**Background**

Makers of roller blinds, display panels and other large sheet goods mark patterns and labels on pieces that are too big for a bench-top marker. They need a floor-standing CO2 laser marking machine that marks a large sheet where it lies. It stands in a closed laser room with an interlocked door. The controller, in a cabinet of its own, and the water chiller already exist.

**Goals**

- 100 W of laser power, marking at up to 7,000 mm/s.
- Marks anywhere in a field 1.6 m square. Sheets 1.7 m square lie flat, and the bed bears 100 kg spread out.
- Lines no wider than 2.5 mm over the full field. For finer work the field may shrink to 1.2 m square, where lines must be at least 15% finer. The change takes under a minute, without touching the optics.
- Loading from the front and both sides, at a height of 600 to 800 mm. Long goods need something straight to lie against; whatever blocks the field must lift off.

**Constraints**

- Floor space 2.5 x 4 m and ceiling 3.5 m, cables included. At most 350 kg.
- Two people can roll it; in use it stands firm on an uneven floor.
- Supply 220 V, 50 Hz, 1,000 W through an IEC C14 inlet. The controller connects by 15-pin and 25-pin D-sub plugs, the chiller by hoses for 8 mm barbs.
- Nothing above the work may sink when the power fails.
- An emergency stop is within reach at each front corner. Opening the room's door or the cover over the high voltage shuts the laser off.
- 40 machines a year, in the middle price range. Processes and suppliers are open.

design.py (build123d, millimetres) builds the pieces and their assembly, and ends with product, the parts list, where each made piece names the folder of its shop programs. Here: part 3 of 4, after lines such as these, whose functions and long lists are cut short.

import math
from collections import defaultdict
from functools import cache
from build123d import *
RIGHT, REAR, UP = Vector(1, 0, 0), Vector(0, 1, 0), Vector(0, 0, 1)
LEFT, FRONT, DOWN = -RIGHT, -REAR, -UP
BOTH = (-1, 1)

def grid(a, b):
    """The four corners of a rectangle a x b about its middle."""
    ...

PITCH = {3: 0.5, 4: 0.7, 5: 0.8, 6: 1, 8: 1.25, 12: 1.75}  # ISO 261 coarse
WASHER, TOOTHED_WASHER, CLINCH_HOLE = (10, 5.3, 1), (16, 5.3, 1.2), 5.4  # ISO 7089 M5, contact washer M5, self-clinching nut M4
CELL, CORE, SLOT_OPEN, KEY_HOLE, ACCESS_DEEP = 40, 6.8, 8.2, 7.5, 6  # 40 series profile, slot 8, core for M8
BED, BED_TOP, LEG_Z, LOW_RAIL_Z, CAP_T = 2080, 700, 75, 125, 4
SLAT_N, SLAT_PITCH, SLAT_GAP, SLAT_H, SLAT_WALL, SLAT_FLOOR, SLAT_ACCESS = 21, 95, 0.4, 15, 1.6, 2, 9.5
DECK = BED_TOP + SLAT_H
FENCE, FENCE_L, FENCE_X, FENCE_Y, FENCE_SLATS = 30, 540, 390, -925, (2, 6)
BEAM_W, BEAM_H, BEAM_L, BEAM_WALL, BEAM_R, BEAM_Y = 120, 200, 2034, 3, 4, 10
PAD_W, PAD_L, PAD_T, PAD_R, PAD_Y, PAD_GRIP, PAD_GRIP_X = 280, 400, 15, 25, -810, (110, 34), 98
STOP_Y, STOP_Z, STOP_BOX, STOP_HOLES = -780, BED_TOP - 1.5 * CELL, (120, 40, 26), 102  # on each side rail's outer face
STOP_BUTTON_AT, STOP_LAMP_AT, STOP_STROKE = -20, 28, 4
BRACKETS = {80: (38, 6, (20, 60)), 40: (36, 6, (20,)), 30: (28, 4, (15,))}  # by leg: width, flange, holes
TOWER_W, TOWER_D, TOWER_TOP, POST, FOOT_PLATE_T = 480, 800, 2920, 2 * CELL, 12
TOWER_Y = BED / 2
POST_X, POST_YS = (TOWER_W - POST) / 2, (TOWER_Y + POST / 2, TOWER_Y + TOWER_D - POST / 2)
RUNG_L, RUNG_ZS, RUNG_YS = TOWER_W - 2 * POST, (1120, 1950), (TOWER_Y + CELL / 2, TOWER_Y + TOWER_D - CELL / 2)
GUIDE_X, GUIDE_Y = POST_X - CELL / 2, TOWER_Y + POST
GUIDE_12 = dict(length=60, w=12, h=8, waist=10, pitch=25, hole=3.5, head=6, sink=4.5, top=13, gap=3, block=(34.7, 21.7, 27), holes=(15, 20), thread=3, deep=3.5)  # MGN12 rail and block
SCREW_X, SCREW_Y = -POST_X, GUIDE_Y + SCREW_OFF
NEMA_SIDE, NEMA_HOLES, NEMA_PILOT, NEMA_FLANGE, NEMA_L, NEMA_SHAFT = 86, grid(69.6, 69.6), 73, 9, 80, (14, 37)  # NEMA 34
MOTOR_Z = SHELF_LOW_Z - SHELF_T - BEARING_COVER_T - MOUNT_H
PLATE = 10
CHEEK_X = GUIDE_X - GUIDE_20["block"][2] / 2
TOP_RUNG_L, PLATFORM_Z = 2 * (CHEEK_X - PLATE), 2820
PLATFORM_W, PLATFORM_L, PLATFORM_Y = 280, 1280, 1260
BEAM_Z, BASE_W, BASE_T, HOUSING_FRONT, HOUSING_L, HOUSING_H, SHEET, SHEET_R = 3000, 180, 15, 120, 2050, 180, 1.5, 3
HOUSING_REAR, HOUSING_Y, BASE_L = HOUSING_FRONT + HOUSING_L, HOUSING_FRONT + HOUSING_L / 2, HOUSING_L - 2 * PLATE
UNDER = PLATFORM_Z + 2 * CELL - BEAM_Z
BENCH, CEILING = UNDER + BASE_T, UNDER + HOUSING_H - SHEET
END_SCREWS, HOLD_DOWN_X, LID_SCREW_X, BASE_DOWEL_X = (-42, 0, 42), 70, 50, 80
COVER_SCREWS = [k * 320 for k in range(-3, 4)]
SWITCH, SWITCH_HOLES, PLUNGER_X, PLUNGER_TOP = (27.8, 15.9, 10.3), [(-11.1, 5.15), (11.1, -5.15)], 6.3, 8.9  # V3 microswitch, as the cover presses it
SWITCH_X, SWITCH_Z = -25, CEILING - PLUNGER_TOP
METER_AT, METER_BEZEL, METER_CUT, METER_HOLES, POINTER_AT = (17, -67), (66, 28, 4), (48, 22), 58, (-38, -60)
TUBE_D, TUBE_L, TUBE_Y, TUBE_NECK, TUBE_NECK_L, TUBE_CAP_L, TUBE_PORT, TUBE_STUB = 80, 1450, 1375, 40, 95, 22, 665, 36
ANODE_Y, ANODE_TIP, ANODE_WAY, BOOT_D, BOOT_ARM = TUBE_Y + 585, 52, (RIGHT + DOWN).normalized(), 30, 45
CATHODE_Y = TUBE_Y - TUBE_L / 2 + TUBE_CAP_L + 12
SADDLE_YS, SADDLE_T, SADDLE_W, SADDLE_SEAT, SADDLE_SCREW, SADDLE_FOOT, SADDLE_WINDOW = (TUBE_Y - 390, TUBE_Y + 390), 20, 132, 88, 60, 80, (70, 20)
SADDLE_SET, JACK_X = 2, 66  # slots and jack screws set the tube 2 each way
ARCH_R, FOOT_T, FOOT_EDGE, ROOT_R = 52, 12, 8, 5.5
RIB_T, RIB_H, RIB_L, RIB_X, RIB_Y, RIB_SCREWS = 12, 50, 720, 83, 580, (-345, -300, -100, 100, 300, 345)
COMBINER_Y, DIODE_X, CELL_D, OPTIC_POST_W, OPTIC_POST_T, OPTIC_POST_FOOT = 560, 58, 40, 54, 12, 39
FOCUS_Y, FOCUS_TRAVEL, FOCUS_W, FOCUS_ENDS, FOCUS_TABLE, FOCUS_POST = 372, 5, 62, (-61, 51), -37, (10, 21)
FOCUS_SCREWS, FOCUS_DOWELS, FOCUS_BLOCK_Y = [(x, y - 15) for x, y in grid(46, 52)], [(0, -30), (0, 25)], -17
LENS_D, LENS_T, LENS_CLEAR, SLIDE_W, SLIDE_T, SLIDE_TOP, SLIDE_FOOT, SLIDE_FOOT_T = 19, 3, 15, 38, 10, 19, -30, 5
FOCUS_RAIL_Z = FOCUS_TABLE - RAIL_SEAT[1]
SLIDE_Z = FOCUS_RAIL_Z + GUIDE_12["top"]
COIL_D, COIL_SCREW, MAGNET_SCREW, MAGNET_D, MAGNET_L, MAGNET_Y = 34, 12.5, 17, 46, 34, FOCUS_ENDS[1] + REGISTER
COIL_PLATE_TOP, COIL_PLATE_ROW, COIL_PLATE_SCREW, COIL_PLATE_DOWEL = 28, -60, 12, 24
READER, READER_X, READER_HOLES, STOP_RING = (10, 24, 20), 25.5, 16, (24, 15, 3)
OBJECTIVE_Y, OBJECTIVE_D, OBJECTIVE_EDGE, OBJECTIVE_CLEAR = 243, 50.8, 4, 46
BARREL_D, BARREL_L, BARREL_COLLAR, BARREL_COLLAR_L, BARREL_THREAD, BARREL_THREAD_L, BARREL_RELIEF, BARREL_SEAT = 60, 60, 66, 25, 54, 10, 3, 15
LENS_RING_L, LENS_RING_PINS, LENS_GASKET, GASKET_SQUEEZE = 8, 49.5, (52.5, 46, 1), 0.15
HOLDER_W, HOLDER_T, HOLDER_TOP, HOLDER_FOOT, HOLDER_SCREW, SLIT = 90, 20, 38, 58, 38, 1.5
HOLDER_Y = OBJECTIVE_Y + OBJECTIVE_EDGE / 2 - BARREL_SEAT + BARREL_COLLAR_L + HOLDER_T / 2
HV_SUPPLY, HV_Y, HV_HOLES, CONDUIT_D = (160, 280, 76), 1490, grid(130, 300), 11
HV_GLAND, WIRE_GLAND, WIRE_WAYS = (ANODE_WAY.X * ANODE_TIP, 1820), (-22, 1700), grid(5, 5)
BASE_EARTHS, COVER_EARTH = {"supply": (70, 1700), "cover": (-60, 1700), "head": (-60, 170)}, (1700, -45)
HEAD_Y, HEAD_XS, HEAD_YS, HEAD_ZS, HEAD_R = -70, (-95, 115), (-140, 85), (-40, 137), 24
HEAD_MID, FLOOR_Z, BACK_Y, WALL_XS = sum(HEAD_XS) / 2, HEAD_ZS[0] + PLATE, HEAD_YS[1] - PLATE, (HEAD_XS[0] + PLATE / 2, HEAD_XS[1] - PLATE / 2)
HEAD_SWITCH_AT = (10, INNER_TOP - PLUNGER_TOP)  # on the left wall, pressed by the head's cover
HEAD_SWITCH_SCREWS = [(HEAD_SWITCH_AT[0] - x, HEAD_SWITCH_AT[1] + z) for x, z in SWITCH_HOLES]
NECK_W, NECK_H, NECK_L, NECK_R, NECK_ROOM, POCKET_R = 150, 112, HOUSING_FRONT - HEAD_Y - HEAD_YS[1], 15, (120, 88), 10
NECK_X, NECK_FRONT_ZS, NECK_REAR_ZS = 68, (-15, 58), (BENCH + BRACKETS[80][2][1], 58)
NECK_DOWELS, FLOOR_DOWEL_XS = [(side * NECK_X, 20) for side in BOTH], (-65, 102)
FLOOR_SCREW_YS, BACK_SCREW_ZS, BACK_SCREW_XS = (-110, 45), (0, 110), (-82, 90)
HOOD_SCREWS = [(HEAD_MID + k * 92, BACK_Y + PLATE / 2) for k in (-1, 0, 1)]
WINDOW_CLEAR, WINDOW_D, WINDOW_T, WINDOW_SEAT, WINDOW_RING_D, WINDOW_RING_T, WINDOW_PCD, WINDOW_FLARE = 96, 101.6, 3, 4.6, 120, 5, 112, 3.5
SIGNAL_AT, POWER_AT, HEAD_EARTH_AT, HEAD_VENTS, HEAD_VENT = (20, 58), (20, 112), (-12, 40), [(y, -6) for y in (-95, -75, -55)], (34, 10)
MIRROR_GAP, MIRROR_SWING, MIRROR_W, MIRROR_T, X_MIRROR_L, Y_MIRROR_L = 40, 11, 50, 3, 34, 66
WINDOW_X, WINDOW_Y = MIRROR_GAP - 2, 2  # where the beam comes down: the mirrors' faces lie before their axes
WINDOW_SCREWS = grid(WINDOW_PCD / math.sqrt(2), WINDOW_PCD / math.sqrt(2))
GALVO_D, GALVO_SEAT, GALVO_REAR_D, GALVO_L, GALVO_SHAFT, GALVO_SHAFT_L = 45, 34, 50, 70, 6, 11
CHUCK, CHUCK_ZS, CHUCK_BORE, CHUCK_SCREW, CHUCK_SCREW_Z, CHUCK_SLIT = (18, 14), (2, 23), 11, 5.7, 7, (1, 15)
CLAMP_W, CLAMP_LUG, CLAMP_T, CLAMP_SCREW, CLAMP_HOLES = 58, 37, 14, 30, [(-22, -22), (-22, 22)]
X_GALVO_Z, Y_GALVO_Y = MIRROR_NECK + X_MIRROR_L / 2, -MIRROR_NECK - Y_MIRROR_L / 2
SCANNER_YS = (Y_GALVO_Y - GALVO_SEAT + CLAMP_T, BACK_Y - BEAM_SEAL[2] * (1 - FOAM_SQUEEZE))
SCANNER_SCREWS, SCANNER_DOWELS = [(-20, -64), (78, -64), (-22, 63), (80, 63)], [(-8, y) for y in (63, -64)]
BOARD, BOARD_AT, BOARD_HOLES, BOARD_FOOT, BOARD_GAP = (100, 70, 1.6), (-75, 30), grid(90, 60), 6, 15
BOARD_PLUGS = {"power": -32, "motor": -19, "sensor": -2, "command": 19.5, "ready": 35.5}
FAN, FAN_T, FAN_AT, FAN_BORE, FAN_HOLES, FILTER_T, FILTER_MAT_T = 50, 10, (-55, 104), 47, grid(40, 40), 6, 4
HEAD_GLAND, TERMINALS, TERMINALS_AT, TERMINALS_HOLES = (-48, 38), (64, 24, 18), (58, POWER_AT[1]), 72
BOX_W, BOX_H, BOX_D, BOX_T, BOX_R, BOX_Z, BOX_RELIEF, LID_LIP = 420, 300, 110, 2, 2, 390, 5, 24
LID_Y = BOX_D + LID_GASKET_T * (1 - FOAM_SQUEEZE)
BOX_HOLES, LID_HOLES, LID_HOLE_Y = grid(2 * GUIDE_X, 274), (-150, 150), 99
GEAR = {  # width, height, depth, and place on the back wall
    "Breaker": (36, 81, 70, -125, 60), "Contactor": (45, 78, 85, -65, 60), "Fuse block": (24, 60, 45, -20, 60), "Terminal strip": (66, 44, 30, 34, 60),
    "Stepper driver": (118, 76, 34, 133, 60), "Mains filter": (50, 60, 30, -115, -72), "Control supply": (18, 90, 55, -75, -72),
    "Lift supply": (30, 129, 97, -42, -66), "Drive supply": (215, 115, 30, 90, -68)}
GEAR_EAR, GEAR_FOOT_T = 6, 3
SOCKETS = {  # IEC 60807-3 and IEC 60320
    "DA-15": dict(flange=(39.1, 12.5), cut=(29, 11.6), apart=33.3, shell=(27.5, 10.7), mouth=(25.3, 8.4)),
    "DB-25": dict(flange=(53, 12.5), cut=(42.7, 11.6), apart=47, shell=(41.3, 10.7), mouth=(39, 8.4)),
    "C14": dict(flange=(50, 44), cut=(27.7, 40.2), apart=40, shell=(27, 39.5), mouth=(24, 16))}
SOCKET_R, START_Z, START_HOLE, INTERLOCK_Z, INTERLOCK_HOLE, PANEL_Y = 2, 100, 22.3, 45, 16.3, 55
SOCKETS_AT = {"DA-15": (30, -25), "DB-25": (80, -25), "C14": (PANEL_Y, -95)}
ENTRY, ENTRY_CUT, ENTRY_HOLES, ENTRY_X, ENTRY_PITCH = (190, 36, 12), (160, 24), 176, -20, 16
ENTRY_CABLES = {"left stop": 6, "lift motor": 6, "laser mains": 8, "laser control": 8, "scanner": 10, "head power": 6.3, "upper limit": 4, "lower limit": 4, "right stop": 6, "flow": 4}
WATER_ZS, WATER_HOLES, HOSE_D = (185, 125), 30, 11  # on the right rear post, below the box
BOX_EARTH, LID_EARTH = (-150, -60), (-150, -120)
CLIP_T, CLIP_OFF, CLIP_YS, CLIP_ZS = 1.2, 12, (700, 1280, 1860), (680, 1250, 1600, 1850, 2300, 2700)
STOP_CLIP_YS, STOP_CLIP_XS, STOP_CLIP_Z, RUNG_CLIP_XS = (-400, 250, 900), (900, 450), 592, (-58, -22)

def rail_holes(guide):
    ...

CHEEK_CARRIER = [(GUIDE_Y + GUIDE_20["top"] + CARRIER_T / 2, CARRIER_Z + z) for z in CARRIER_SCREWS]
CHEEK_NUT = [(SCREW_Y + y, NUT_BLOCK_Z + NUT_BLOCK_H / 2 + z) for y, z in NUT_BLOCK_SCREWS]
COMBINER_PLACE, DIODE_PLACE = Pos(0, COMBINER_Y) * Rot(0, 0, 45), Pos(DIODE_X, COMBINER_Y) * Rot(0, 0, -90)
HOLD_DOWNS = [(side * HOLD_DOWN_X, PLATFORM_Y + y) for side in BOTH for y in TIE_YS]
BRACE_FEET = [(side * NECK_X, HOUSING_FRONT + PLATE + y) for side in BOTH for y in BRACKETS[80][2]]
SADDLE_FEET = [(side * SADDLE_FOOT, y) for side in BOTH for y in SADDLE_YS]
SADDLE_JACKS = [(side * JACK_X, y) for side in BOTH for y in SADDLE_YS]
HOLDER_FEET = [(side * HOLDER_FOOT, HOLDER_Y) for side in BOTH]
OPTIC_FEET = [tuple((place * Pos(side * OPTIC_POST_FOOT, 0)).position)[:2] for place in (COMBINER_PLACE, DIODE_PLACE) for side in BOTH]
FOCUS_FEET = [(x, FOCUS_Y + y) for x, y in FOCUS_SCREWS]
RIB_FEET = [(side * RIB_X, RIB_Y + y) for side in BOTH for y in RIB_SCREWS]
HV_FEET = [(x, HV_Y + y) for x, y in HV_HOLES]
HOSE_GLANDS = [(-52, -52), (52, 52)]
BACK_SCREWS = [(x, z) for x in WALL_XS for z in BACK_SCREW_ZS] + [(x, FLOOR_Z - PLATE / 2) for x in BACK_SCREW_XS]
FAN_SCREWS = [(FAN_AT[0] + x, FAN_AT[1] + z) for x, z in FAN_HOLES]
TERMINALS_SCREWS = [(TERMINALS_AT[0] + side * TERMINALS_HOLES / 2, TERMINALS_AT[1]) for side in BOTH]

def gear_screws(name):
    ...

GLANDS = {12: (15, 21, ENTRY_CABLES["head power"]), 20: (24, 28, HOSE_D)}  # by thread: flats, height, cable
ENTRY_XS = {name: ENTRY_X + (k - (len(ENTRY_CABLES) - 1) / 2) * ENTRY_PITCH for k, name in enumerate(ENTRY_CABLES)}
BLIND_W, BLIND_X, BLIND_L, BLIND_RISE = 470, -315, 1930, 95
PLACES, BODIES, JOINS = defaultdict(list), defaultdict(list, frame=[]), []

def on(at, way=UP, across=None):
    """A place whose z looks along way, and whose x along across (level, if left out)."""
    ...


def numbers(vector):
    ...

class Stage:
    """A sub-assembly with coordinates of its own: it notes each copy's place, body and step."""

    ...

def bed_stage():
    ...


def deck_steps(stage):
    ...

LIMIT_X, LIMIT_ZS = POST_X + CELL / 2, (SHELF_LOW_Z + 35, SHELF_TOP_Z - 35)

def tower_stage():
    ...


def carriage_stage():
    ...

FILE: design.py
def focus_stage():
    """The diverging lens rides a miniature rail; a hollow voice coil drives it and a read head follows it. All screws take thread locker."""
    unit, guide = Stage("focus unit", "carriage", (0, FOCUS_Y, BEAM_Z)), GUIDE_12
    seat = on((0, FOCUS_BLOCK_Y, FOCUS_RAIL_Z), UP, REAR)
    unit.put("Focus base", Location())
    unit.put("Focus rail", seat)
    unit.screws(3, 10, [(0, FOCUS_BLOCK_Y + y, FOCUS_RAIL_Z + guide["h"] - guide["sink"]) for y in rail_holes(guide)], UP, sunk=guide["sink"])
    unit.put("Focus buffer", on((0, FOCUS_ENDS[0] + FOCUS_POST[0], SLIDE_Z + SLIDE_FOOT_T - 1), REAR), REAR, 120)
    unit.put("Focus block", seat, REAR, 100, "focus slide")
    carrier = Stage("lens carrier", "focus slide", unit.origin)
    carrier.put("Lens carrier", Location())
    JOINS.append([*carrier.put("Focus lens", on((0, LENS_T / 2, 0), FRONT), FRONT, 40), "Lens carrier-1", "glue"])
    JOINS.append([*carrier.put("Encoder scale", Pos(SLIDE_W / 2 + 0.25, FOCUS_BLOCK_Y, SLIDE_Z), RIGHT, 10), "Lens carrier-1", "glue"])
    unit.take(carrier, UP, 60)
    unit.screws(3, 8, [(x, FOCUS_BLOCK_Y + y, SLIDE_Z + SLIDE_FOOT_T) for y, x in grid(*guide["holes"])], UP, body="focus slide")
    unit.put("Encoder read head", Pos(READER_X, FOCUS_BLOCK_Y, FOCUS_TABLE))
    unit.screws(3, 25, [(READER_X, FOCUS_BLOCK_Y + end * READER_HOLES / 2, FOCUS_TABLE + READER[2]) for end in BOTH], UP)
    motor = Stage("voice coil", "carriage", unit.origin)
    motor.put("Focus magnet", on((0, MAGNET_Y, 0), FRONT))
    JOINS.append([*motor.put("Focus stop ring", on((0, MAGNET_Y - MAGNET_L, 0), FRONT), FRONT, 10), "Focus magnet-1", "glue"])
    motor.put("Focus coil", on((0, SLIDE_T / 2, 0), REAR), FRONT, 30, "focus slide")
    unit.take(motor, REAR, 60)
    unit.screws(3, 14, [(side * COIL_SCREW, -SLIDE_T / 2, 0) for side in BOTH], FRONT, body="focus slide")
    unit.dowels([(side * COIL_PLATE_DOWEL, FOCUS_ENDS[1], COIL_PLATE_ROW) for side in BOTH], REAR)
    unit.put("Coil plate", Pos(0, FOCUS_ENDS[1], 0), REAR)
    unit.screws(5, 20, [(side * COIL_PLATE_SCREW, FOCUS_ENDS[1] + PLATE, COIL_PLATE_ROW) for side in BOTH], REAR)
    unit.screws(4, 14, [(side * MAGNET_SCREW, FOCUS_ENDS[1] + PLATE, 0) for side in BOTH], REAR)
    return unit


def objective_stage():
    barrel, seat = Stage("objective barrel", "carriage", (0, 0, BEAM_Z)), OBJECTIVE_Y + OBJECTIVE_EDGE / 2
    barrel.put("Objective barrel", on((0, seat - BARREL_SEAT, 0), FRONT))
    barrel.put("Objective lens", on((0, seat, 0), FRONT), FRONT, 30)
    barrel.put("Lens gasket", on((0, seat - OBJECTIVE_EDGE, 0), FRONT), FRONT, 30)
    barrel.put("Lens ring", on((0, seat - OBJECTIVE_EDGE - LENS_GASKET[2] + GASKET_SQUEEZE, 0), FRONT), FRONT, 30)
    unit = Stage("objective", "carriage", barrel.origin)
    unit.put("Objective mount", Pos(0, HOLDER_Y, 0))
    unit.take(barrel, FRONT, 50)
    unit.screws(5, 50, [(HOLDER_SCREW, HOLDER_Y, HOLDER_TOP)], UP)
    JOINS.append(["Objective mount-1", "Objective barrel-1", "clamp"])
    return unit


HEAD_ORIGIN = Vector(0, HEAD_Y, BEAM_Z)


def scanner_stage():
    """The X mirror turns the beam to the right, the Y mirror turns it down. All screws take thread locker."""
    scanner = Stage("scanner", "carriage", HEAD_ORIGIN)
    scanner.put("Scanner block", Location())
    for axis, face, out, back, plug in (("X", Vector(0, 0, X_GALVO_Z), UP, LEFT + FRONT, FRONT), ("Y", Vector(MIRROR_GAP, Y_GALVO_Y, 0), FRONT, RIGHT + UP, UP)):
        seat = on(face + out * (GALVO_SEAT - CLAMP_T), out, RIGHT)
        galvo, rotor = Stage(f"{axis} galvanometer", f"{axis} rotor", HEAD_ORIGIN), on(face, -out, back.normalized())
        motor, shaft = galvo.step([galvo.copy("Galvo motor", on(face, -out, plug), "carriage"), galvo.copy("Galvo rotor", rotor)])
        clamp = galvo.put("Galvo clamp", seat, -out, body="carriage")
        holder = galvo.put("Mirror holder", rotor, -out, 20)
        for side in BOTH:
            galvo.screws(3, 14, [(rotor * Pos(side * CHUCK_SCREW, side * CHUCK[1] / 2, CHUCK_SCREW_Z)).position], rotor.y_axis.direction * side)
        JOINS.extend([[*holder, shaft, "clamp"], [*galvo.put(f"{axis} mirror", rotor, -out, 20), *holder, "glue"]])
        scanner.take(galvo, out, 130)
        scanner.screws(4, 25, [(seat * Pos(x, y, CLAMP_T)).position for x, y in CLAMP_HOLES], out)
        scanner.screws(4, 40, [(seat * Pos(CLAMP_SCREW, CLAMP_W / 2, CLAMP_T / 2)).position], out.cross(RIGHT))
        JOINS.append([*clamp, motor, "clamp"])
    return scanner


BOARD_XS = [HEAD_XS[0] + PLATE + BOARD_FOOT + k * (BOARD_GAP + BOARD[2]) for k in range(3)]


def socket_steps(stage, name, at, way, along):
    stage.step([stage.copy(piece, on(at, way, along)) for piece in [f"Socket {name.replace('-', '')}"] + ["Mains rocker"] * (name == "C14")], way, 30)
    posts = [Vector(at) + way + along * end * SOCKETS[name]["apart"] / 2 for end in BOTH]
    if name == "C14":
        stage.screws(3, 8, posts, way, "Button screw")
    else:
        stage.put("Short standoff", [on(p, way, way.cross(along)) for p in posts], way, 12)
    return posts


def earth_steps(stage, at, way, tail, on_stud=False):
    """The washer's teeth bite through the coat."""
    seat = Vector(at) + way * TOOTHED_WASHER[2]
    stage.put("Toothed washer", on(at, way), way, 20)
    stage.put("Earth tag", on(seat, way, tail), way, 20)
    if on_stud:
        stage.put("Earth nut", on(seat + way, way), way, 15)
    else:
        stage.screws(5, 12, [seat + way], way)


def head_stage():
    left = Stage("board wall", "carriage", HEAD_ORIGIN)
    left.put("Left wall", Pos(WALL_XS[0], 0, 0))
    spots = [(BOARD_AT[0] + y, BOARD_AT[1] + z) for y, z in BOARD_HOLES]
    for k, x in enumerate(BOARD_XS):
        left.put("Long standoff" if k else "Short standoff", [on((x - (BOARD_GAP if k else BOARD_FOOT), y, z), RIGHT) for y, z in spots], RIGHT, 12)
        left.put("Servo board", on((x, *BOARD_AT), RIGHT), RIGHT, 20)
    left.screws(3, 8, [(BOARD_XS[-1] + BOARD[2], y, z) for y, z in spots], RIGHT)
    left.step([left.copy(piece, Pos(HEAD_XS[0] + PLATE, *HEAD_SWITCH_AT) * Rot(0, 0, -90)) for piece in ("Cover switch", "Cover switch plunger")], RIGHT)
    left.screws(3, 16, [(HEAD_XS[0] + PLATE + SWITCH[2], y, z) for y, z in HEAD_SWITCH_SCREWS], RIGHT)
    posts = socket_steps(left, "DA-15", (HEAD_XS[0], *SIGNAL_AT), LEFT, REAR)
    left.put("Signal plug", on((HEAD_XS[0] - 1 - BOARD_FOOT, *SIGNAL_AT), LEFT, REAR), LEFT, 20)
    left.screws(3, 8, [p + LEFT * (BOARD_FOOT + 5) for p in posts], LEFT, sunk=22)
    earth_steps(left, (HEAD_XS[0], *HEAD_EARTH_AT), LEFT, DOWN)

    floor, under = Stage("head floor", "carriage", HEAD_ORIGIN), HEAD_ZS[0]
    floor.put("Head floor", Pos(0, 0, under))
    floor.dowels([(x, BACK_Y, under + PLATE / 2) for x in FLOOR_DOWEL_XS], REAR)
    floor.dowels([(x, y, FLOOR_Z) for x, y in SCANNER_DOWELS], UP)
    floor.take(scanner_stage(), UP, 30)
    floor.screws(5, 20, [(x, y, under) for x, y in SCANNER_SCREWS], DOWN, "Button screw")
    cell = Stage("window cell", "carriage", HEAD_ORIGIN)
    cell.put("Window ring", on((WINDOW_X, WINDOW_Y, under), DOWN))
    cell.put("Exit window", Pos(WINDOW_X, WINDOW_Y, under), UP, 20)
    cell.put("Window seal", Pos(WINDOW_X, WINDOW_Y, under + (WINDOW_T + WINDOW_SEAT) / 2), UP, 20)
    floor.take(cell, DOWN, 20)
    floor.screws(3, 12, [(WINDOW_X + x, WINDOW_Y + y, under - WINDOW_RING_T) for x, y in WINDOW_SCREWS], DOWN, "Button screw")
    floor.take(left, LEFT, 80)
    floor.put("Right wall", Pos(WALL_XS[1], 0, 0), RIGHT)
    floor.screws(5, 20, [(x, y, under) for x in WALL_XS for y in FLOOR_SCREW_YS], DOWN, "Button screw")
    floor.put("Gland M12", on((HEAD_XS[1], *POWER_AT), RIGHT), RIGHT, 15)
    JOINS.append([*floor.put("Beam seal", on((0, SCANNER_YS[1], 0), REAR), REAR, 20), "Scanner block-1", "glue"])

    head = Stage("scan head", "carriage", HEAD_ORIGIN)
    head.put("Neck", Pos(0, HEAD_YS[1], 0))
    head.dowels([(x, HEAD_YS[1], z) for x, z in NECK_DOWELS], FRONT)
    head.dowels([(x, HEAD_YS[1] + NECK_L, z) for x, z in NECK_DOWELS], REAR)
    head.put("Head back", Pos(0, BACK_Y, 0), FRONT)
    head.screws(6, 20, [(side * NECK_X, BACK_Y, z) for side in BOTH for z in NECK_FRONT_ZS], FRONT, "Button screw")
    head.put("Wire gland", on((HEAD_GLAND[0], BACK_Y, HEAD_GLAND[1]), FRONT), FRONT, 15)
    head.put("Fan", on((FAN_AT[0], BACK_Y, FAN_AT[1]), FRONT), FRONT)  # it blows filtered air in over the boards; the beam's way is shut off from it
    head.step([head.copy(piece, on((FAN_AT[0], HEAD_YS[1], FAN_AT[1]), REAR)) for piece in ("Filter frame", "Filter mat")], REAR, 20)
    head.screws(3, 30, [(x, HEAD_YS[1] + FILTER_T, z) for x, z in FAN_SCREWS], REAR)
    head.put("Fan nut", [on((x, BACK_Y - FAN_T, z), FRONT) for x, z in FAN_SCREWS], FRONT, 10)
    head.put("Head terminals", on((TERMINALS_AT[0], BACK_Y, TERMINALS_AT[1]), FRONT), FRONT)
    head.screws(3, 8, [(x, BACK_Y - 2, z) for x, z in TERMINALS_SCREWS], FRONT, sunk=TERMINALS[2])
    head.take(floor, FRONT)
    head.screws(5, 20, [(x, HEAD_YS[1], z) for x, z in BACK_SCREWS], REAR)
    head.put("Head cover", Location(), FRONT + UP, 100)
    head.screws(3, 8, [(x, y, HEAD_ZS[1]) for x, y in HOOD_SCREWS], UP, "Button screw")
    head.screws(3, 8, [(HEAD_MID, HEAD_YS[0], under + PLATE / 2)], FRONT, "Button screw")
    return head


def tube_stage():
    tube, end = Stage("tube", "carriage", (0, 0, BEAM_Z)), TUBE_L / 2 - TUBE_CAP_L
    tube.step([tube.copy("Laser tube", on((0, TUBE_Y, 0), FRONT))] + [tube.copy("Tube mirror cap", on((0, TUBE_Y + side * end, 0), REAR * side)) for side in BOTH])
    JOINS.extend([f"Tube mirror cap-{k}", "Laser tube-1", "glue"] for k in (1, 2))  # cemented on by the tube's maker
    liners = [tube.copy("Saddle liner", on((0, y - SADDLE_T / 2, 0), REAR)) for y in SADDLE_YS]
    for liner in liners[::-1]:
        JOINS.append([*tube.step([liner], FRONT, 1200), "Laser tube-1", "press"])
    JOINS.append([*tube.put("Anode boot", on((0, ANODE_Y, 0), ANODE_WAY, FRONT), ANODE_WAY, 25), "Laser tube-1", "press"])
    for y, way in ((TUBE_Y + TUBE_PORT, LEFT + DOWN), (TUBE_Y - TUBE_PORT, RIGHT + UP)):
        JOINS.append([*tube.put("Hose clip", on(REAR * y + way.normalized() * (TUBE_STUB - 11), way.normalized()), way, 20), "Laser tube-1", "clamp"])  # it clamps the hose on the barb
    return tube

def housing_stage():
    laser, inside = Stage("laser housing", "carriage", (0, 0, BEAM_Z)), HOUSING_FRONT + PLATE
    _, flange, places = BRACKETS[80]
    laser.put("Optical base", Pos(0, HOUSING_Y, BENCH))
    laser.dowels([(side * BASE_DOWEL_X, inside, UNDER + BASE_T / 2) for side in BOTH], FRONT)
    for piece, y, face, way in (("Front plate", HOUSING_FRONT, HOUSING_FRONT, FRONT), ("Rear plate", HOUSING_REAR - PLATE, HOUSING_REAR, REAR)):
        laser.put(piece, Pos(0, y, 0), way)
        laser.screws(6, 20, [(x, face, UNDER + BASE_T / 2) for x in END_SCREWS], way, "Button screw")
    laser.put("Corner bracket 80", [on((side * NECK_X, inside, BENCH), UP, REAR) for side in BOTH], REAR + UP)
    laser.screws(6, 16, [(x, y, BENCH + flange) for x, y in BRACE_FEET], UP)
    laser.screws(6, 16, [(side * NECK_X, inside + flange, BENCH + places[0]) for side in BOTH], REAR)
    laser.put("Base rib", [Pos(side * RIB_X, RIB_Y, BENCH) for side in BOTH])
    laser.screws(5, 60, [(x, y, BENCH + RIB_H) for x, y in RIB_FEET], UP)
    laser.put("Milliammeter", Pos(METER_AT[0], HOUSING_FRONT, METER_AT[1]), FRONT)
    laser.screws(3, 12, [(METER_AT[0] + side * METER_HOLES / 2, HOUSING_FRONT - METER_BEZEL[2], METER_AT[1]) for side in BOTH], FRONT, "Button screw")
    laser.put("Focus pointer", Pos(POINTER_AT[0], HOUSING_FRONT, POINTER_AT[1]), FRONT)
    laser.put("Gland M20", [on((x, HOUSING_REAR, z), REAR) for x, z in HOSE_GLANDS], REAR)
    laser.step([laser.copy(piece, Pos(SWITCH_X, inside, SWITCH_Z)) for piece in ("Cover switch", "Cover switch plunger")], REAR)
    laser.screws(3, 16, [(SWITCH_X + x, inside + SWITCH[2], SWITCH_Z + z) for x, z in SWITCH_HOLES], REAR)
    laser.take(head_stage(), FRONT)
    laser.screws(6, 30, [(side * NECK_X, inside + flange, NECK_REAR_ZS[0]) for side in BOTH], REAR)
    laser.screws(6, 25, [(side * NECK_X, inside, NECK_REAR_ZS[1]) for side in BOTH], REAR)
    laser.put("High voltage supply", Pos(0, HV_Y, UNDER), DOWN)
    laser.screws(5, 12, [(x, y, UNDER - 2) for x, y in HV_FEET], DOWN)
    for name, at in BASE_EARTHS.items():
        earth_steps(laser, (*at, UNDER), DOWN, FRONT if name == "supply" else LEFT)
    laser.put("Gland M20", Pos(*HV_GLAND, BENCH), UP, 20)
    laser.put("Wire gland", on((*WIRE_GLAND, UNDER), DOWN), DOWN, 20)
    laser.dowels([(x, FOCUS_Y + y, BENCH) for x, y in FOCUS_DOWELS], UP)
    laser.take(focus_stage(), UP, 180)
    laser.screws(5, 60, [(x, y, FOCUS_TABLE) for x, y in FOCUS_FEET], UP)
    laser.take(objective_stage(), UP, 180)
    for piece, place in (("Beam combiner", COMBINER_PLACE), ("Red diode", DIODE_PLACE)):
        post = Stage(piece.lower(), "carriage", laser.origin)
        post.put("Optic post", place)
        post.put(piece, place, place.y_axis.direction, 20)
        post.screws(4, 8, [place.position + UP * (CELL_D / 2 - 0.02 + 8)], UP, "Set screw")
        laser.take(post, UP, 180)
    laser.screws(5, 25, [(x, y, BENCH + FOOT_T) for x, y in HOLDER_FEET + OPTIC_FEET], UP)
    for k, (x, y) in enumerate(SADDLE_JACKS, 1):
        jack = Stage(f"jack screw {k}", "carriage", laser.origin)
        jack.screws(8, 30, [(x, y, BENCH + SADDLE_SET - 30)], DOWN)
        jack.put("Jack nut", on((x, y, UNDER), DOWN), UP, 30)
        laser.take(jack, DOWN, 30)
    laser.put("Saddle", [Pos(0, y, 0) for y in SADDLE_YS], UP, 180)
    laser.put("Saddle washer", [Pos(x, y, BENCH + SADDLE_SET + FOOT_T) for x, y in SADDLE_FEET], UP, 100)
    laser.screws(5, 25, [(x, y, BENCH + SADDLE_SET + FOOT_T + WASHER[2]) for x, y in SADDLE_FEET], UP, sunk=80)
    laser.take(tube_stage(), UP, 180)
    laser.put("Saddle cap", [Pos(0, y, 0) for y in SADDLE_YS], UP, 100)
    laser.screws(5, 25, [(side * SADDLE_SCREW, y, FOOT_T) for side in BOTH for y in SADDLE_YS], UP)
    JOINS.extend([f"{half}-{k}", f"Saddle liner-{k}", "clamp"] for half in ("Saddle", "Saddle cap") for k in (1, 2))
    return laser


BOX_ORIGIN = Vector(0, TOWER_Y + TOWER_D, BOX_Z)
TOWER_EARTH, BED_EARTH = Vector(-RUNG_L / 2, RUNG_YS[1], 240), Vector(-100, TOWER_Y, LOW_RAIL_Z)


def box_stage():
    box, wall = Stage("junction box", origin=BOX_ORIGIN), -BOX_W / 2
    box.put("Junction box", Location())
    roof = BOX_H / 2 - BOX_T
    for way, points in ((FRONT, [(x, 0, z) for name in GEAR for x, z in gear_screws(name)]),
                        (DOWN, [(ENTRY_X + end * ENTRY_HOLES / 2, PANEL_Y, roof) for end in BOTH] + [(x, LID_HOLE_Y, roof) for x in LID_HOLES]),
                        (UP, [(x, LID_HOLE_Y, -roof) for x in LID_HOLES])):
        JOINS.extend([nut, "Junction box-1", "press"] for nut in box.put("Clinch nut", [on(p, way) for p in points], way, 5))
    for parts, z in ((("Start switch", "Start switch nut", "Start contacts"), START_Z), (("Interlock socket", "Interlock socket nut"), INTERLOCK_Z)):
        for piece, inset, way in zip(parts, (0, BOX_T, 14), (LEFT, RIGHT, RIGHT)):
            box.put(piece, on((wall + inset, PANEL_Y, z), way), way, 20)
    for name, at in SOCKETS_AT.items():
        posts = socket_steps(box, name, (wall, *at), LEFT, UP)
        box.put("Socket nut", [on(p + RIGHT * (1 + BOX_T), RIGHT) for p in posts], RIGHT, 20)
    for name, (*_, x, z) in GEAR.items():
        box.put(name, Pos(x, BOX_T, z), REAR, BOX_D)
    box.screws(4, 8, [(x, BOX_T + GEAR_FOOT_T, z) for name in GEAR for x, z in gear_screws(name)], REAR, "Button screw")
    earth_steps(box, (BOX_EARTH[0], BOX_T, BOX_EARTH[1]), REAR, UP)
    earth_steps(box, (BOX_EARTH[0], 0, BOX_EARTH[1]), FRONT, DOWN, on_stud=True)
    box.put("Cable entry", Pos(ENTRY_X, PANEL_Y, BOX_H / 2))
    box.screws(4, 16, [(ENTRY_X + end * ENTRY_HOLES / 2, PANEL_Y, BOX_H / 2 + ENTRY[2]) for end in BOTH], UP)
    return box


def water_steps(stage):
    seats = [Vector(GUIDE_X, BOX_ORIGIN.Y, z + end * WATER_HOLES / 2) for z in WATER_ZS for end in BOTH]
    stage.slot_nuts(5, seats, REAR, UP)
    for name, z in zip(("Flow switch", "Hose union"), WATER_ZS):
        place = on((GUIDE_X, BOX_ORIGIN.Y, z), LEFT, REAR)
        fitting = stage.put(name, place, REAR)
        JOINS.append([*stage.put("Hose clip", place * Pos(12, 0, 32), LEFT, 20), *fitting, "clamp"])  # it clamps the hose on the barb
    stage.screws(5, 12, [p + REAR * GEAR_FOOT_T for p in seats], REAR)


STOPS = {-1: "left stop", 1: "right stop"}


def stop_steps(stage, side):
    """An emergency stop with the emission lamp at a front corner of the bed, and the clips of its cable."""
    out, place = RIGHT * side, on((side * BED / 2, STOP_Y, STOP_Z), RIGHT * side, REAR)
    seats = [place.position + REAR * end * STOP_HOLES / 2 for end in BOTH]
    stage.slot_nuts(5, seats, out, REAR)
    stage.step([stage.copy("Stop housing", place), stage.copy("Stop button", place * Pos(STOP_BUTTON_AT, 0, STOP_BOX[2]), STOPS[side]),
                stage.copy("Emission lamp", place * Pos(STOP_LAMP_AT, 0, STOP_BOX[2]))], out)
    stage.screws(5, 30, [p + out * (STOP_BOX[2] - 6) for p in seats], out, sunk=6)
    stage.clips(6, [(side * BED / 2, y, STOP_Z) for y in STOP_CLIP_YS], out, FRONT * side)
    stage.clips(6, [(side * x, BED / 2, STOP_Z) for x in STOP_CLIP_XS], REAR, RIGHT)
    stage.clips(6, [(side * TOWER_W / 2, y + CELL / 2, STOP_CLIP_Z) for y in POST_YS], out, FRONT * side, UP)


def slat_under(x):
    return f"Deck slat-{round(x / SLAT_PITCH + (SLAT_N + 1) / 2)}"


BUNDLE, BUNDLE_AT, BUNDLE_TURN = (640, 130, 100, 25), (490, -490), -27
MAT, MAT_AT, SAMPLE, SAMPLE_AT, CLEAR_SHEET, CLEAR_SHEET_AT = (200, 300, 3), (-897, -765), (95, 130, 12), (-900, -795), (210, 480, 3), (890, -610)


def machine_stage():
    machine = Stage("machine")
    machine.take(bed_stage())
    machine.take(tower_stage(), REAR)
    for side in BOTH:  # the front posts are tied to the bed's two rear rails
        machine.brace(80, [(side * TOWER_W / 2, TOWER_Y, z) for z in (LOW_RAIL_Z, BED_TOP - 1.5 * CELL)], RIGHT * side, REAR, slot_b=UP)
    deck_steps(machine)

    machine.take(carriage_stage(), UP, 450)
    machine.screws(6, 20, [(PLATE - CHEEK_X, y, z) for y, z in CHEEK_CARRIER + CHEEK_NUT], RIGHT, body="carriage")
    machine.screws(6, 20, [(CHEEK_X - PLATE, y, z) for y, z in CHEEK_CARRIER], LEFT, body="carriage")
    machine.body = "carriage"
    machine.slot_nuts(6, [(x, y, BEAM_Z + UNDER) for x, y in HOLD_DOWNS], UP, RIGHT)
    machine.take(housing_stage(), UP, 120)
    machine.screws(6, 25, [(x, y, BEAM_Z + BENCH) for x, y in HOLD_DOWNS], UP)
    cover, (stud_y, stud_z) = Stage("housing cover", "carriage", (0, 0, BEAM_Z)), COVER_EARTH
    cover.put("Housing cover", Pos(0, HOUSING_Y, 0))
    cover.screws(5, 12, [(-BASE_W / 2, stud_y, stud_z)], RIGHT)
    earth_steps(cover, (-BASE_W / 2 - SHEET, stud_y, stud_z), LEFT, DOWN, on_stud=True)
    machine.take(cover, UP, 240)
    for side in BOTH:
        machine.screws(4, 8, [(side * (BASE_W / 2 + SHEET), HOUSING_Y + y, BEAM_Z + UNDER + BASE_T / 2) for y in COVER_SCREWS], RIGHT * side, "Button screw")
    machine.screws(4, 8, [(x, HOUSING_Y + y, BEAM_Z + CEILING + SHEET) for x, y in grid(2 * LID_SCREW_X, HOUSING_L - PLATE)], UP, "Button screw")

    machine.body = "frame"
    seats = [BOX_ORIGIN + Vector(x, 0, z) for x, z in BOX_HOLES]
    machine.slot_nuts(6, seats, REAR, UP)
    machine.take(box_stage(), REAR)
    machine.screws(6, 12, [p + REAR * BOX_T for p in seats], REAR)
    for at, way, along in ((TOWER_EARTH, RIGHT, UP), (BED_EARTH, REAR, LEFT)):
        machine.slot_nuts(5, [at], way, along)
        earth_steps(machine, at, way, along)
    water_steps(machine)
    for side in BOTH:
        stop_steps(machine, side)
    lid = Stage("lid", origin=BOX_ORIGIN)
    lid.put("Box lid", on(REAR * (LID_Y + BOX_T), UP, LEFT))
    JOINS.append([*lid.put("Lid gasket", on(REAR * LID_Y, FRONT), FRONT, 30), "Box lid-1", "glue"])
    lid.screws(5, 12, [(LID_EARTH[0], LID_Y + BOX_T, LID_EARTH[1])], REAR)
    earth_steps(lid, (LID_EARTH[0], LID_Y, LID_EARTH[1]), FRONT, UP, on_stud=True)
    machine.take(lid, REAR)
    for end in BOTH:
        machine.screws(4, 8, [BOX_ORIGIN + Vector(x, LID_HOLE_Y, end * (BOX_H / 2 + BOX_T)) for x in LID_HOLES], UP * end, "Button screw")

    beam = Stage("bed beam")
    beam.put("Bed beam", on((0, BEAM_Y, DECK + BEAM_H / 2), REAR))
    for end in BOTH:  # TIG corner welds
        JOINS.append([*beam.put("Beam end", on((0, BEAM_Y + end * BEAM_L / 2, DECK + BEAM_H / 2), REAR * end), REAR * end), "Bed beam-1", "weld"])
    machine.take(beam)
    JOINS.append(["Bed beam-1", slat_under(0), "rests"])  # a side stop, held sideways by its two tongues and lifted off for the whole field
    for piece, place, bearers in (
            ("Blue pad", Pos(0, PAD_Y, DECK + BEAM_H), ["Bed beam-1"]),
            ("Blind", Pos(BLIND_X, FENCE_Y + FENCE, DECK), [slat_under(BLIND_X + side * SLAT_PITCH) for side in BOTH]),
            ("Black sheet", Pos(*MAT_AT, DECK), [slat_under(MAT_AT[0] + side * SLAT_PITCH / 2) for side in BOTH]),
            ("Sample", Pos(*SAMPLE_AT, DECK + MAT[2]), ["Black sheet-1"]),
            ("Clear sheet", Pos(*CLEAR_SHEET_AT, DECK), [slat_under(CLEAR_SHEET_AT[0] + side * SLAT_PITCH / 2) for side in BOTH]),
            ("Bundle of blanks", Pos(*BUNDLE_AT, DECK) * Rot(0, 0, BUNDLE_TURN), [slat_under(BUNDLE_AT[0] + side * SLAT_PITCH) for side in BOTH])):
        name, = machine.put(piece, place)
        JOINS.extend([name, bearer, "rests"] for bearer in bearers)
    return machine


# ---- Cables and hoses ----

def run(body, origin, *corners):
    return [(body, Vector(origin) + Vector(corner)) for corner in corners]


def lead(d, corners, finish="black rubber"):
    """A cable along straights between corners, bent at each with a radius of over three diameters."""
    ways = [(b - a).normalized() for (_, a), (_, b) in zip(corners, corners[1:])]
    through = [(*corners[0], ways[0])]
    for (_, before), (body, at), (_, after), way_in, way_out in zip(corners, corners[1:], corners[2:], ways, ways[1:]):
        half_turn = math.tan(math.radians(way_in.get_angle(way_out)) / 2)
        room = min((at - before).length, (after - at).length)
        back = max(3.2 * d * half_turn, min(room / 4, 6 * d) * (half_turn < 0.3))
        through += [(body, at - way_in * back, way_in), (body, at + way_out * back, way_out)]
    through.append((*corners[-1], ways[-1]))
    return {"d": d, "finish": finish, "through": [[body, numbers(at), numbers(way)] for body, at, way in through]}


def pair(d, corners):
    """A red and a black wire side by side."""
    return [lead(d, [(body, at + Vector(1, 1, 1) * side * 0.4 * d) for body, at in corners], finish) for side, finish in zip(BOTH, ("black plastic", "red plastic"))]


def to_plug(board, plug, high, pin=0):
    """Corners down into a plug at the upper edge of a servo board: 0 focus, 1 Y mirror, 2 X mirror."""
    x, y = BOARD_XS[board] + BOARD[2] + 3, BOARD_AT[0] + BOARD_PLUGS[plug] + pin
    return [(x, y, high), (x, y, BOARD_AT[1] + BOARD[1] / 2 - 7)]


def terminal(name, end, off=0):
    _, high, deep, x, z = GEAR[name]
    return Vector(x + off, BOX_T + 0.6 * deep, z + end * (high / 2 - 5))


def cables():
    def head(*corners):
        return run("carriage", HEAD_ORIGIN, *corners)

    def laser(*corners):
        return run("carriage", (0, 0, BEAM_Z), *corners)

    def free(*corners):
        return run("frame", (0, 0, 0), *corners)

    def box(*corners):
        return run("frame", BOX_ORIGIN, *corners)

    def entering(name, outside, high, turn, *inside):
        return lead(ENTRY_CABLES[name], outside + box((ENTRY_XS[name], PANEL_Y, high), (ENTRY_XS[name], PANEL_Y, turn), *inside))

    def from_above(name, off):
        end = terminal(name, 1, off) + REAR * 4
        return [end + UP * 18, end + DOWN * 5]

    def wire(finish, *ends):
        """Inside the junction box: out from one terminal, across under the lid, and in to the other."""
        legs = [[p, p + RIGHT * 11] if p.X < -160 and p.Y > 20 else [p] for p in map(Vector, ends)]
        legs = [leg + [Vector(leg[-1].X, BOX_D - 6, leg[-1].Z)] for leg in legs]
        return lead(3, box(*legs[0], *legs[1][::-1]), finish)

    def from_supply(way):
        """Low voltage: from the laser supply up one way of the base's gland, and on through the front saddle."""
        u, v = WIRE_WAYS[way]
        x, y = WIRE_GLAND[0] + u, WIRE_GLAND[1] + v
        return [(x, supply_y, UNDER - 42 - v), (x, y, UNDER - 42 - v), (x, y, v - 65), (x, SADDLE_YS[0] - 60, v - 65)]

    def from_head(way, board, plug, pin=0):
        """From a servo board through one way of the head's gland, the neck and the throat."""
        u, v = WIRE_WAYS[way]
        (x, z), high, corners = (HEAD_GLAND[0] + u, HEAD_GLAND[1] + v), 126 + v, to_plug(board, plug, 126 + v, pin)
        return head(*corners[::-1], (x, 35 + v, high), (x, 35 + v, z), (x, HEAD_YS[1] + 20, z)) + laser((x + 16, HOUSING_FRONT - 20, z))

    def socket(name, off=0):
        return Vector((24 if name == "C14" else 12) - BOX_W / 2, *SOCKETS_AT[name]) + UP * off

    def key(off):
        return 47 - BOX_W / 2, PANEL_Y, START_Z + off

    def interlock(off):
        return 12 - BOX_W / 2, PANEL_Y, INTERLOCK_Z + off

    def down_to(end, high):
        return [(end.X + 34, end.Y, high), end + RIGHT * 34, end]

    def to_barb(x, z):
        return free((x, hang, z), (x, BOX_ORIGIN.Y + 12, z), (GUIDE_X - 29, BOX_ORIGIN.Y + 12, z))

    def under_rung(x):
        low = PLATFORM_Z - CELL - CLIP_T - 4 - BEAM_Z
        return [(x, supply_y, UNDER - 60), (x, supply_y + 40, UNDER - 60), (x, RUNG_YS[1] - 70, low), (x, RUNG_YS[1] + 70, low), (x - 16, hang + 20, low - 20), (x - 18, hang + 20, -340)]

    def to_base_tag(name):
        x, y = BASE_EARTHS[name]
        return [(cover_x, y, UNDER - 12), (x - 17, y, UNDER - 4)]

    hang, inside, stub = HOUSING_REAR + 80, TOWER_Y + TOWER_D - POST - CLIP_T - 3.5, (TUBE_STUB - 13) / math.sqrt(2)
    rail_x, rail_z, stud = (PLATFORM_W - CELL) / 2 - CLIP_OFF, UNDER + CLIP_T + 3.2, Vector(BOX_EARTH[0], BOX_T + 5, BOX_EARTH[1] + 14)
    post_x, outer_stud = GUIDE_X + CLIP_OFF, BOX_ORIGIN + Vector(BOX_EARTH[0], -4, BOX_EARTH[1] - 17)
    brown, blue, earth, water = "brown plastic", "blue plastic", "green and yellow plastic", "#d8d6b8 plastic"
    red, black, grey, orange = "red plastic", "black rubber", "grey plastic", "orange plastic"
    (feed_x, feed_z), (return_x, return_z) = HOSE_GLANDS
    meter_y, supply_y, cover_x, clipped = HOUSING_FRONT + 22, HV_Y + HV_SUPPLY[1] / 2 - 1, -BASE_W / 2 - SHEET - 4, CLIP_T + 3
    anode, conduit_end = ANODE_WAY * ANODE_TIP + REAR * (ANODE_Y - 2), (*HV_GLAND, BENCH + GLANDS[20][1])
    tab_y, tab_z, terminals_y = HOUSING_FRONT + PLATE + SWITCH[2] / 2, SWITCH_Z - SWITCH[1] / 2 - 7, BACK_Y - TERMINALS[2] + 1
    head_tab_x, head_tab_y, head_tab_z = HEAD_XS[0] + PLATE + SWITCH[2] / 2, HEAD_SWITCH_AT[0], HEAD_SWITCH_AT[1] - SWITCH[1] / 2 - 7
    listed = [
        entering("scanner", head((HEAD_XS[0] - 33, *SIGNAL_AT), (-175, *SIGNAL_AT), (-150, 70, -50)) + laser((-104, 150, -93), (-rail_x, 560, rail_z + 2), (-rail_x, hang, rail_z + 2), (-118, hang, -250))
                 + free((-109, hang, 1770), (-87, hang, 1530), (-87, hang, 1280), (-58, hang - 20, 950)), 290, 114, *down_to(socket("DA-15"), 114)),
        entering("laser control", laser(*under_rung(RUNG_CLIP_XS[1] - CLIP_OFF)) + free((-105, hang + 20, 1780), (-160, hang + 20, 1280), (-170, hang, 950)), 290, 118, *down_to(socket("DB-25", 10), 118)),
        entering("laser mains", laser(*under_rung(RUNG_CLIP_XS[0] + CLIP_OFF)) + free((-118, hang + 20, 1780), (-170, hang + 20, 1280), (-180, hang + 10, 930)), 270, 122, terminal("Contactor", 1, 8) + Vector(0, 6, -5)),
        entering("head power", head((TERMINALS_AT[0] + 22, terminals_y, POWER_AT[1]), (TERMINALS_AT[0] + 22, *POWER_AT), (162, *POWER_AT), (135, 70, -10))
                 + laser((100, 130, -55), (100, 220, rail_z), (rail_x, 560, rail_z), (rail_x, hang - 50, rail_z), (-70, hang - 50, rail_z), (-72, hang - 50, -300))
                 + free((-126, hang, 1780), (-178, hang, 1280), (-186, hang, 900)), 250, 120, *from_above("Terminal strip", -28)),
        entering("lift motor", free((SCREW_X, SCREW_Y + NEMA_SIDE / 2 + 8, MOTOR_Z - NEMA_L + 8), (-post_x, inside, MOTOR_Z - NEMA_L + 8), (-post_x, inside, BOX_Z + 190), (ENTRY_XS["lift motor"], inside, BOX_Z + 190)),
                 190, 135, *from_above("Stepper driver", -50)),
        *[entering(name, free((LIMIT_X, GUIDE_Y + 20, z), (x, inside, z), (x, inside, BOX_Z + high), (ENTRY_XS[name], inside, BOX_Z + high)), high, 120, *from_above("Terminal strip", off))
          for name, z, x, high, off in (("lower limit", LIMIT_ZS[0], post_x + 2, 199, -2), ("upper limit", LIMIT_ZS[1], post_x - 2, 205, -10))],
        entering("flow", free((GUIDE_X + 15, BOX_ORIGIN.Y + 24, WATER_ZS[0])) + box((GUIDE_X + 15, PANEL_Y, WATER_ZS[0] - BOX_Z), (BOX_W / 2 + 20, PANEL_Y, WATER_ZS[0] - BOX_Z), (BOX_W / 2 + 20, PANEL_Y, 178)),
                 178, 120, *from_above("Terminal strip", 24)),
        *[entering(name, free((side * (BED + STOP_BOX[2]) / 2, STOP_Y + STOP_BOX[0] / 2 + 29, STOP_Z), (side * (BED + STOP_BOX[2]) / 2, STOP_Y + 140, STOP_Z),
                              *[(side * x, y, STOP_Z - CLIP_OFF) for x, y in ((BED / 2 + clipped, STOP_Y + 240), (BED / 2 + clipped, 950), (BED / 2 + 14, BED / 2 + 14), (950, BED / 2 + clipped), (410, BED / 2 + clipped))],
                              *[(side * (TOWER_W / 2 + clipped), y, STOP_CLIP_Z - CLIP_OFF) for y in (TOWER_Y + 25, BOX_ORIGIN.Y + PANEL_Y)]),
                   STOP_CLIP_Z - CLIP_OFF - BOX_Z, 122, *from_above("Terminal strip", 14 * side - 5)) for side, name in STOPS.items()],
        # water: in at the tube's low port, back from its high port through the flow switch
        lead(HOSE_D, laser((-stub, TUBE_Y + TUBE_PORT, -stub), (feed_x, TUBE_Y + TUBE_PORT, feed_z), (feed_x, hang, feed_z), (-38, hang, -250)) + free((-30, hang, 1800)) + to_barb(-22, WATER_ZS[1]), water),
        lead(HOSE_D, laser((stub, TUBE_Y - TUBE_PORT, stub), (return_x, TUBE_Y - TUBE_PORT, return_z), (return_x, hang, return_z), (-3, hang, -110), (-3, hang, -300)) + to_barb(-8, WATER_ZS[0]), water),
        # high voltage: supply, conduit, anode, cathode, milliammeter, supply
        lead(CONDUIT_D, laser((HV_GLAND[0], supply_y, UNDER - 42), (*HV_GLAND, UNDER - 42), conduit_end)),
        lead(5, laser(conduit_end, (*HV_GLAND, anode.Z), anode), red),
        lead(2.5, laser((0, CATHODE_Y, -30), (0, CATHODE_Y, -55), (-54, 630, -55), (-54, 228, -55), (METER_AT[0] + 8, 228, METER_AT[1]), (METER_AT[0] + 8, meter_y, METER_AT[1]))),
        lead(2.5, laser(*from_supply(3), (-59, 690, -58), (-59, 222, -58), (METER_AT[0] - 8, 222, METER_AT[1]), (METER_AT[0] - 8, meter_y, METER_AT[1]))),
        # 5 V to the focus pointer and the red diode
        *pair(1.5, laser(*from_supply(0), (-64, 690, -60), (-64, 216, -60), (POINTER_AT[0], 216, POINTER_AT[1]), (POINTER_AT[0], HOUSING_FRONT + 13, POINTER_AT[1]))),
        *pair(1.5, laser(*from_supply(2), (60, 700, -50), (84, 620, -10), (84, COMBINER_Y, 0), (DIODE_X + 13, COMBINER_Y, 0))),
        # the laser supply's protect loop: housing cover's switch, first board's ready contact, head cover's switch, the other two boards' contacts, and back
        lead(1.5, laser(*[Vector(p) + LEFT for p in from_supply(1)], (-72, 690, -55), (-72, 330, -55), (-72, 230, 10), (-21, 180, 36), (SWITCH_X + 4, tab_y, 36), (SWITCH_X + 4, tab_y, tab_z)), orange),
        lead(1.5, from_head(3, 0, "ready", -1) + laser((SWITCH_X - 4, tab_y, HEAD_GLAND[1]), (SWITCH_X - 4, tab_y, tab_z)), orange),
        lead(1.5, head(*to_plug(0, "ready", 82, 1)[::-1], (head_tab_x, head_tab_y - 4, 82), (head_tab_x, head_tab_y - 4, head_tab_z)), orange),
        lead(1.5, head((head_tab_x, head_tab_y + 4, head_tab_z), (head_tab_x, head_tab_y + 4, 82), *to_plug(1, "ready", 82, -1)), orange),
        lead(1.5, head(*to_plug(1, "ready", 76, 1)[::-1], *to_plug(2, "ready", 76, -1)), orange),
        lead(1.5, from_head(1, 2, "ready", 1) + laser((-36, 170, 40), (-69, 230, 6), (-69, 330, -55), (-69, 690, -55), *[Vector(p) + RIGHT for p in from_supply(1)[::-1]]), orange),
        # earth: from the laser supply to the optical base, and on to cover and head; from the box's stud to tower, bed and lid
        lead(2.5, laser((BASE_EARTHS["supply"][0], supply_y, UNDER - 20), (BASE_EARTHS["supply"][0], BASE_EARTHS["supply"][1] - 17, UNDER - 4)), earth),
        lead(2.5, laser((cover_x, COVER_EARTH[0], COVER_EARTH[1] - 17), *to_base_tag("cover")), earth),
        lead(2.5, head((HEAD_XS[0] - 4, HEAD_EARTH_AT[0], HEAD_EARTH_AT[1] - 17), (HEAD_XS[0] - 4, HEAD_EARTH_AT[0], 5), (-122, 10, -35))
             + laser((cover_x, HOUSING_FRONT, -70), *to_base_tag("head")), "#c8c8b4 plastic"),
        lead(3, free(outer_stud, outer_stud + DOWN * 18, TOWER_EARTH + Vector(4, 0, 35), TOWER_EARTH + Vector(4, 0, 17)), earth),
        lead(3, free(outer_stud, (outer_stud.X, outer_stud.Y, LOW_RAIL_Z), (outer_stud.X, TOWER_Y + 4, LOW_RAIL_Z), BED_EARTH + Vector(-17, 4, 0)), earth),
        lead(3, box(stud, stud + REAR * 18, (LID_EARTH[0], 25, -138), (LID_EARTH[0], 80, -138), (LID_EARTH[0], 80, -70), (LID_EARTH[0], LID_Y - 4, -70), (LID_EARTH[0], LID_Y - 4, LID_EARTH[1] + 17)), earth),
        # 24 V from the head's terminals: a pair to each servo board, and a fused pair to the fan
        *[core for k in range(3) for x, z in [(TERMINALS_AT[0] + 6 - 10 * k, TERMINALS_AT[1] + 6 - 5 * k)]
          for core in pair(2.2, head((x, terminals_y, z), (x, BOARD_AT[0] + BOARD_PLUGS["power"], z), *to_plug(k, "power", z)))],
        *pair(1.2, head((TERMINALS_AT[0] - TERMINALS[0] / 2 + 1, BACK_Y - FAN_T / 2, TERMINALS_AT[1] + 8), (FAN_AT[0] + FAN / 2 - 0.5, BACK_Y - FAN_T / 2, TERMINALS_AT[1] + 8))),
        *[lead(3, head((HEAD_XS[0] + 12, SIGNAL_AT[0] + 7 * (k - 1), SIGNAL_AT[1]), (-70 + 8 * k, SIGNAL_AT[0] + 7 * (k - 1), SIGNAL_AT[1]), (-70 + 8 * k, SIGNAL_AT[0] + 7 * (k - 1), 88), *to_plug(k, "command", 88)), grey) for k in range(3)],
        # voice coil and read head
        *pair(1.8, from_head(2, 0, "motor") + laser((64, 230, 40), (60, FOCUS_Y + 11, 40)) + run("focus slide", (0, FOCUS_Y + 9.5, BEAM_Z), (0, 0, 40), (0, 0, 16))),
        lead(3, from_head(0, 0, "sensor") + laser((56, 230, 35), (55, 290, 35), (55, FOCUS_Y + FOCUS_BLOCK_Y, FOCUS_TABLE + 10), (READER_X + READER[0] / 2, FOCUS_Y + FOCUS_BLOCK_Y, FOCUS_TABLE + 10)), grey)]
    for plug, off, finish in (("motor", 4, red), ("sensor", -4, grey)):
        reach, back = GALVO_REAR_D / 2 + 7, GALVO_L - 9
        listed.append(lead(3, head((off, -reach, X_GALVO_Z + back), (off, BOARD_AT[0] + BOARD_PLUGS[plug], X_GALVO_Z + back), *to_plug(2, plug, X_GALVO_Z + back)), finish))
        listed.append(lead(3, head((MIRROR_GAP + off, Y_GALVO_Y - back, reach), (MIRROR_GAP + off, Y_GALVO_Y - back, 92), *to_plug(1, plug, 92)), finish))
    for finish, off in ((brown, -8), (blue, 8)):  # mains
        listed += [wire(finish, *ends) for ends in (
            (socket("C14", off), terminal("Breaker", 1, off)), (terminal("Breaker", -1, off), terminal("Mains filter", -1, off)),
            (terminal("Mains filter", 1, off), terminal("Contactor", -1, off)), (terminal("Mains filter", 1, off), terminal("Control supply", -1, off / 2)),
            (terminal("Contactor", 1, off - 8), terminal("Drive supply", 1, off - 80)), (terminal("Drive supply", 1, off - 80), terminal("Lift supply", 1, off / 2 - 7)))]
    for finish, off in ((red, -3), (black, 3)):
        listed.append(wire(finish, terminal("Lift supply", 1, off + 9), terminal("Stepper driver", -1, off + 30)))
    listed += [wire(red, terminal("Drive supply", 1, -3), terminal("Fuse block", -1)), wire(black, terminal("Drive supply", 1, 3), terminal("Terminal strip", -1, -16)),
               *[wire(red, terminal("Fuse block", 1, off), terminal("Terminal strip", -1, off - 26)) for off in (-4, 4)]]
    listed += [wire(orange, *ends) for ends in (  # the contactor's coil loop, and the emission lamps
        (terminal("Control supply", 1, -4), key(14)), (key(5), terminal("Terminal strip", -1, -10)), (terminal("Terminal strip", -1, -5), interlock(3)),
        (interlock(-3), terminal("Contactor", -1, -19)), (terminal("Contactor", -1, -19), key(-5)), (key(-14), terminal("Contactor", -1, 14)),
        (terminal("Contactor", -1, 19), terminal("Control supply", 1, 4)), (terminal("Contactor", -1, 14), terminal("Terminal strip", -1, 5)), (terminal("Terminal strip", -1, 10), terminal("Control supply", 1, 4)))]
    return listed + [*[wire(earth, stud, end) for end in (socket("C14"), terminal("Drive supply", -1, -90), terminal("Mains filter", -1), terminal("Terminal strip", -1))],
                     wire(earth, terminal("Drive supply", -1, -90), terminal("Lift supply", -1)),
                     wire(grey, socket("DB-25", -5), terminal("Terminal strip", -1, 20)), wire(grey, socket("DB-25", -12), terminal("Stepper driver", -1, -30))]


# ---- The product ----

ANODISED, BLACK, BLUE = "#c9cac6 anodised aluminium", "#1c1c1e anodised aluminium", "#3f8fc8 paint"
STANDARDS = {"Cap screw": "ISO4762", "Button screw": "ISO7380", "Countersunk screw": "ISO10642", "Set screw": "ISO4026"}


def made(material, finish, *names):
    return {name: {"folder": name.lower().replace(" ", "_"), "material": material, "finish": finish} for name in names}


def bought(what, material, finish, grams, *threads, **words):
    return {"bought": what, "material": material, "finish": finish, "grams": grams, **({"threads": list(threads)} if threads else {}), **words}


def thread(male, d, start, end, at=(0, 0), pitch=None):
    return {"male": male, "d": d, "pitch": pitch or PITCH[d], "from": [*at, start], "to": [*at, end]}


def block_threads(guide):
    return [thread(False, guide["thread"], guide["top"], guide["top"] - guide["deep"], at) for at in grid(*guide["holes"])]
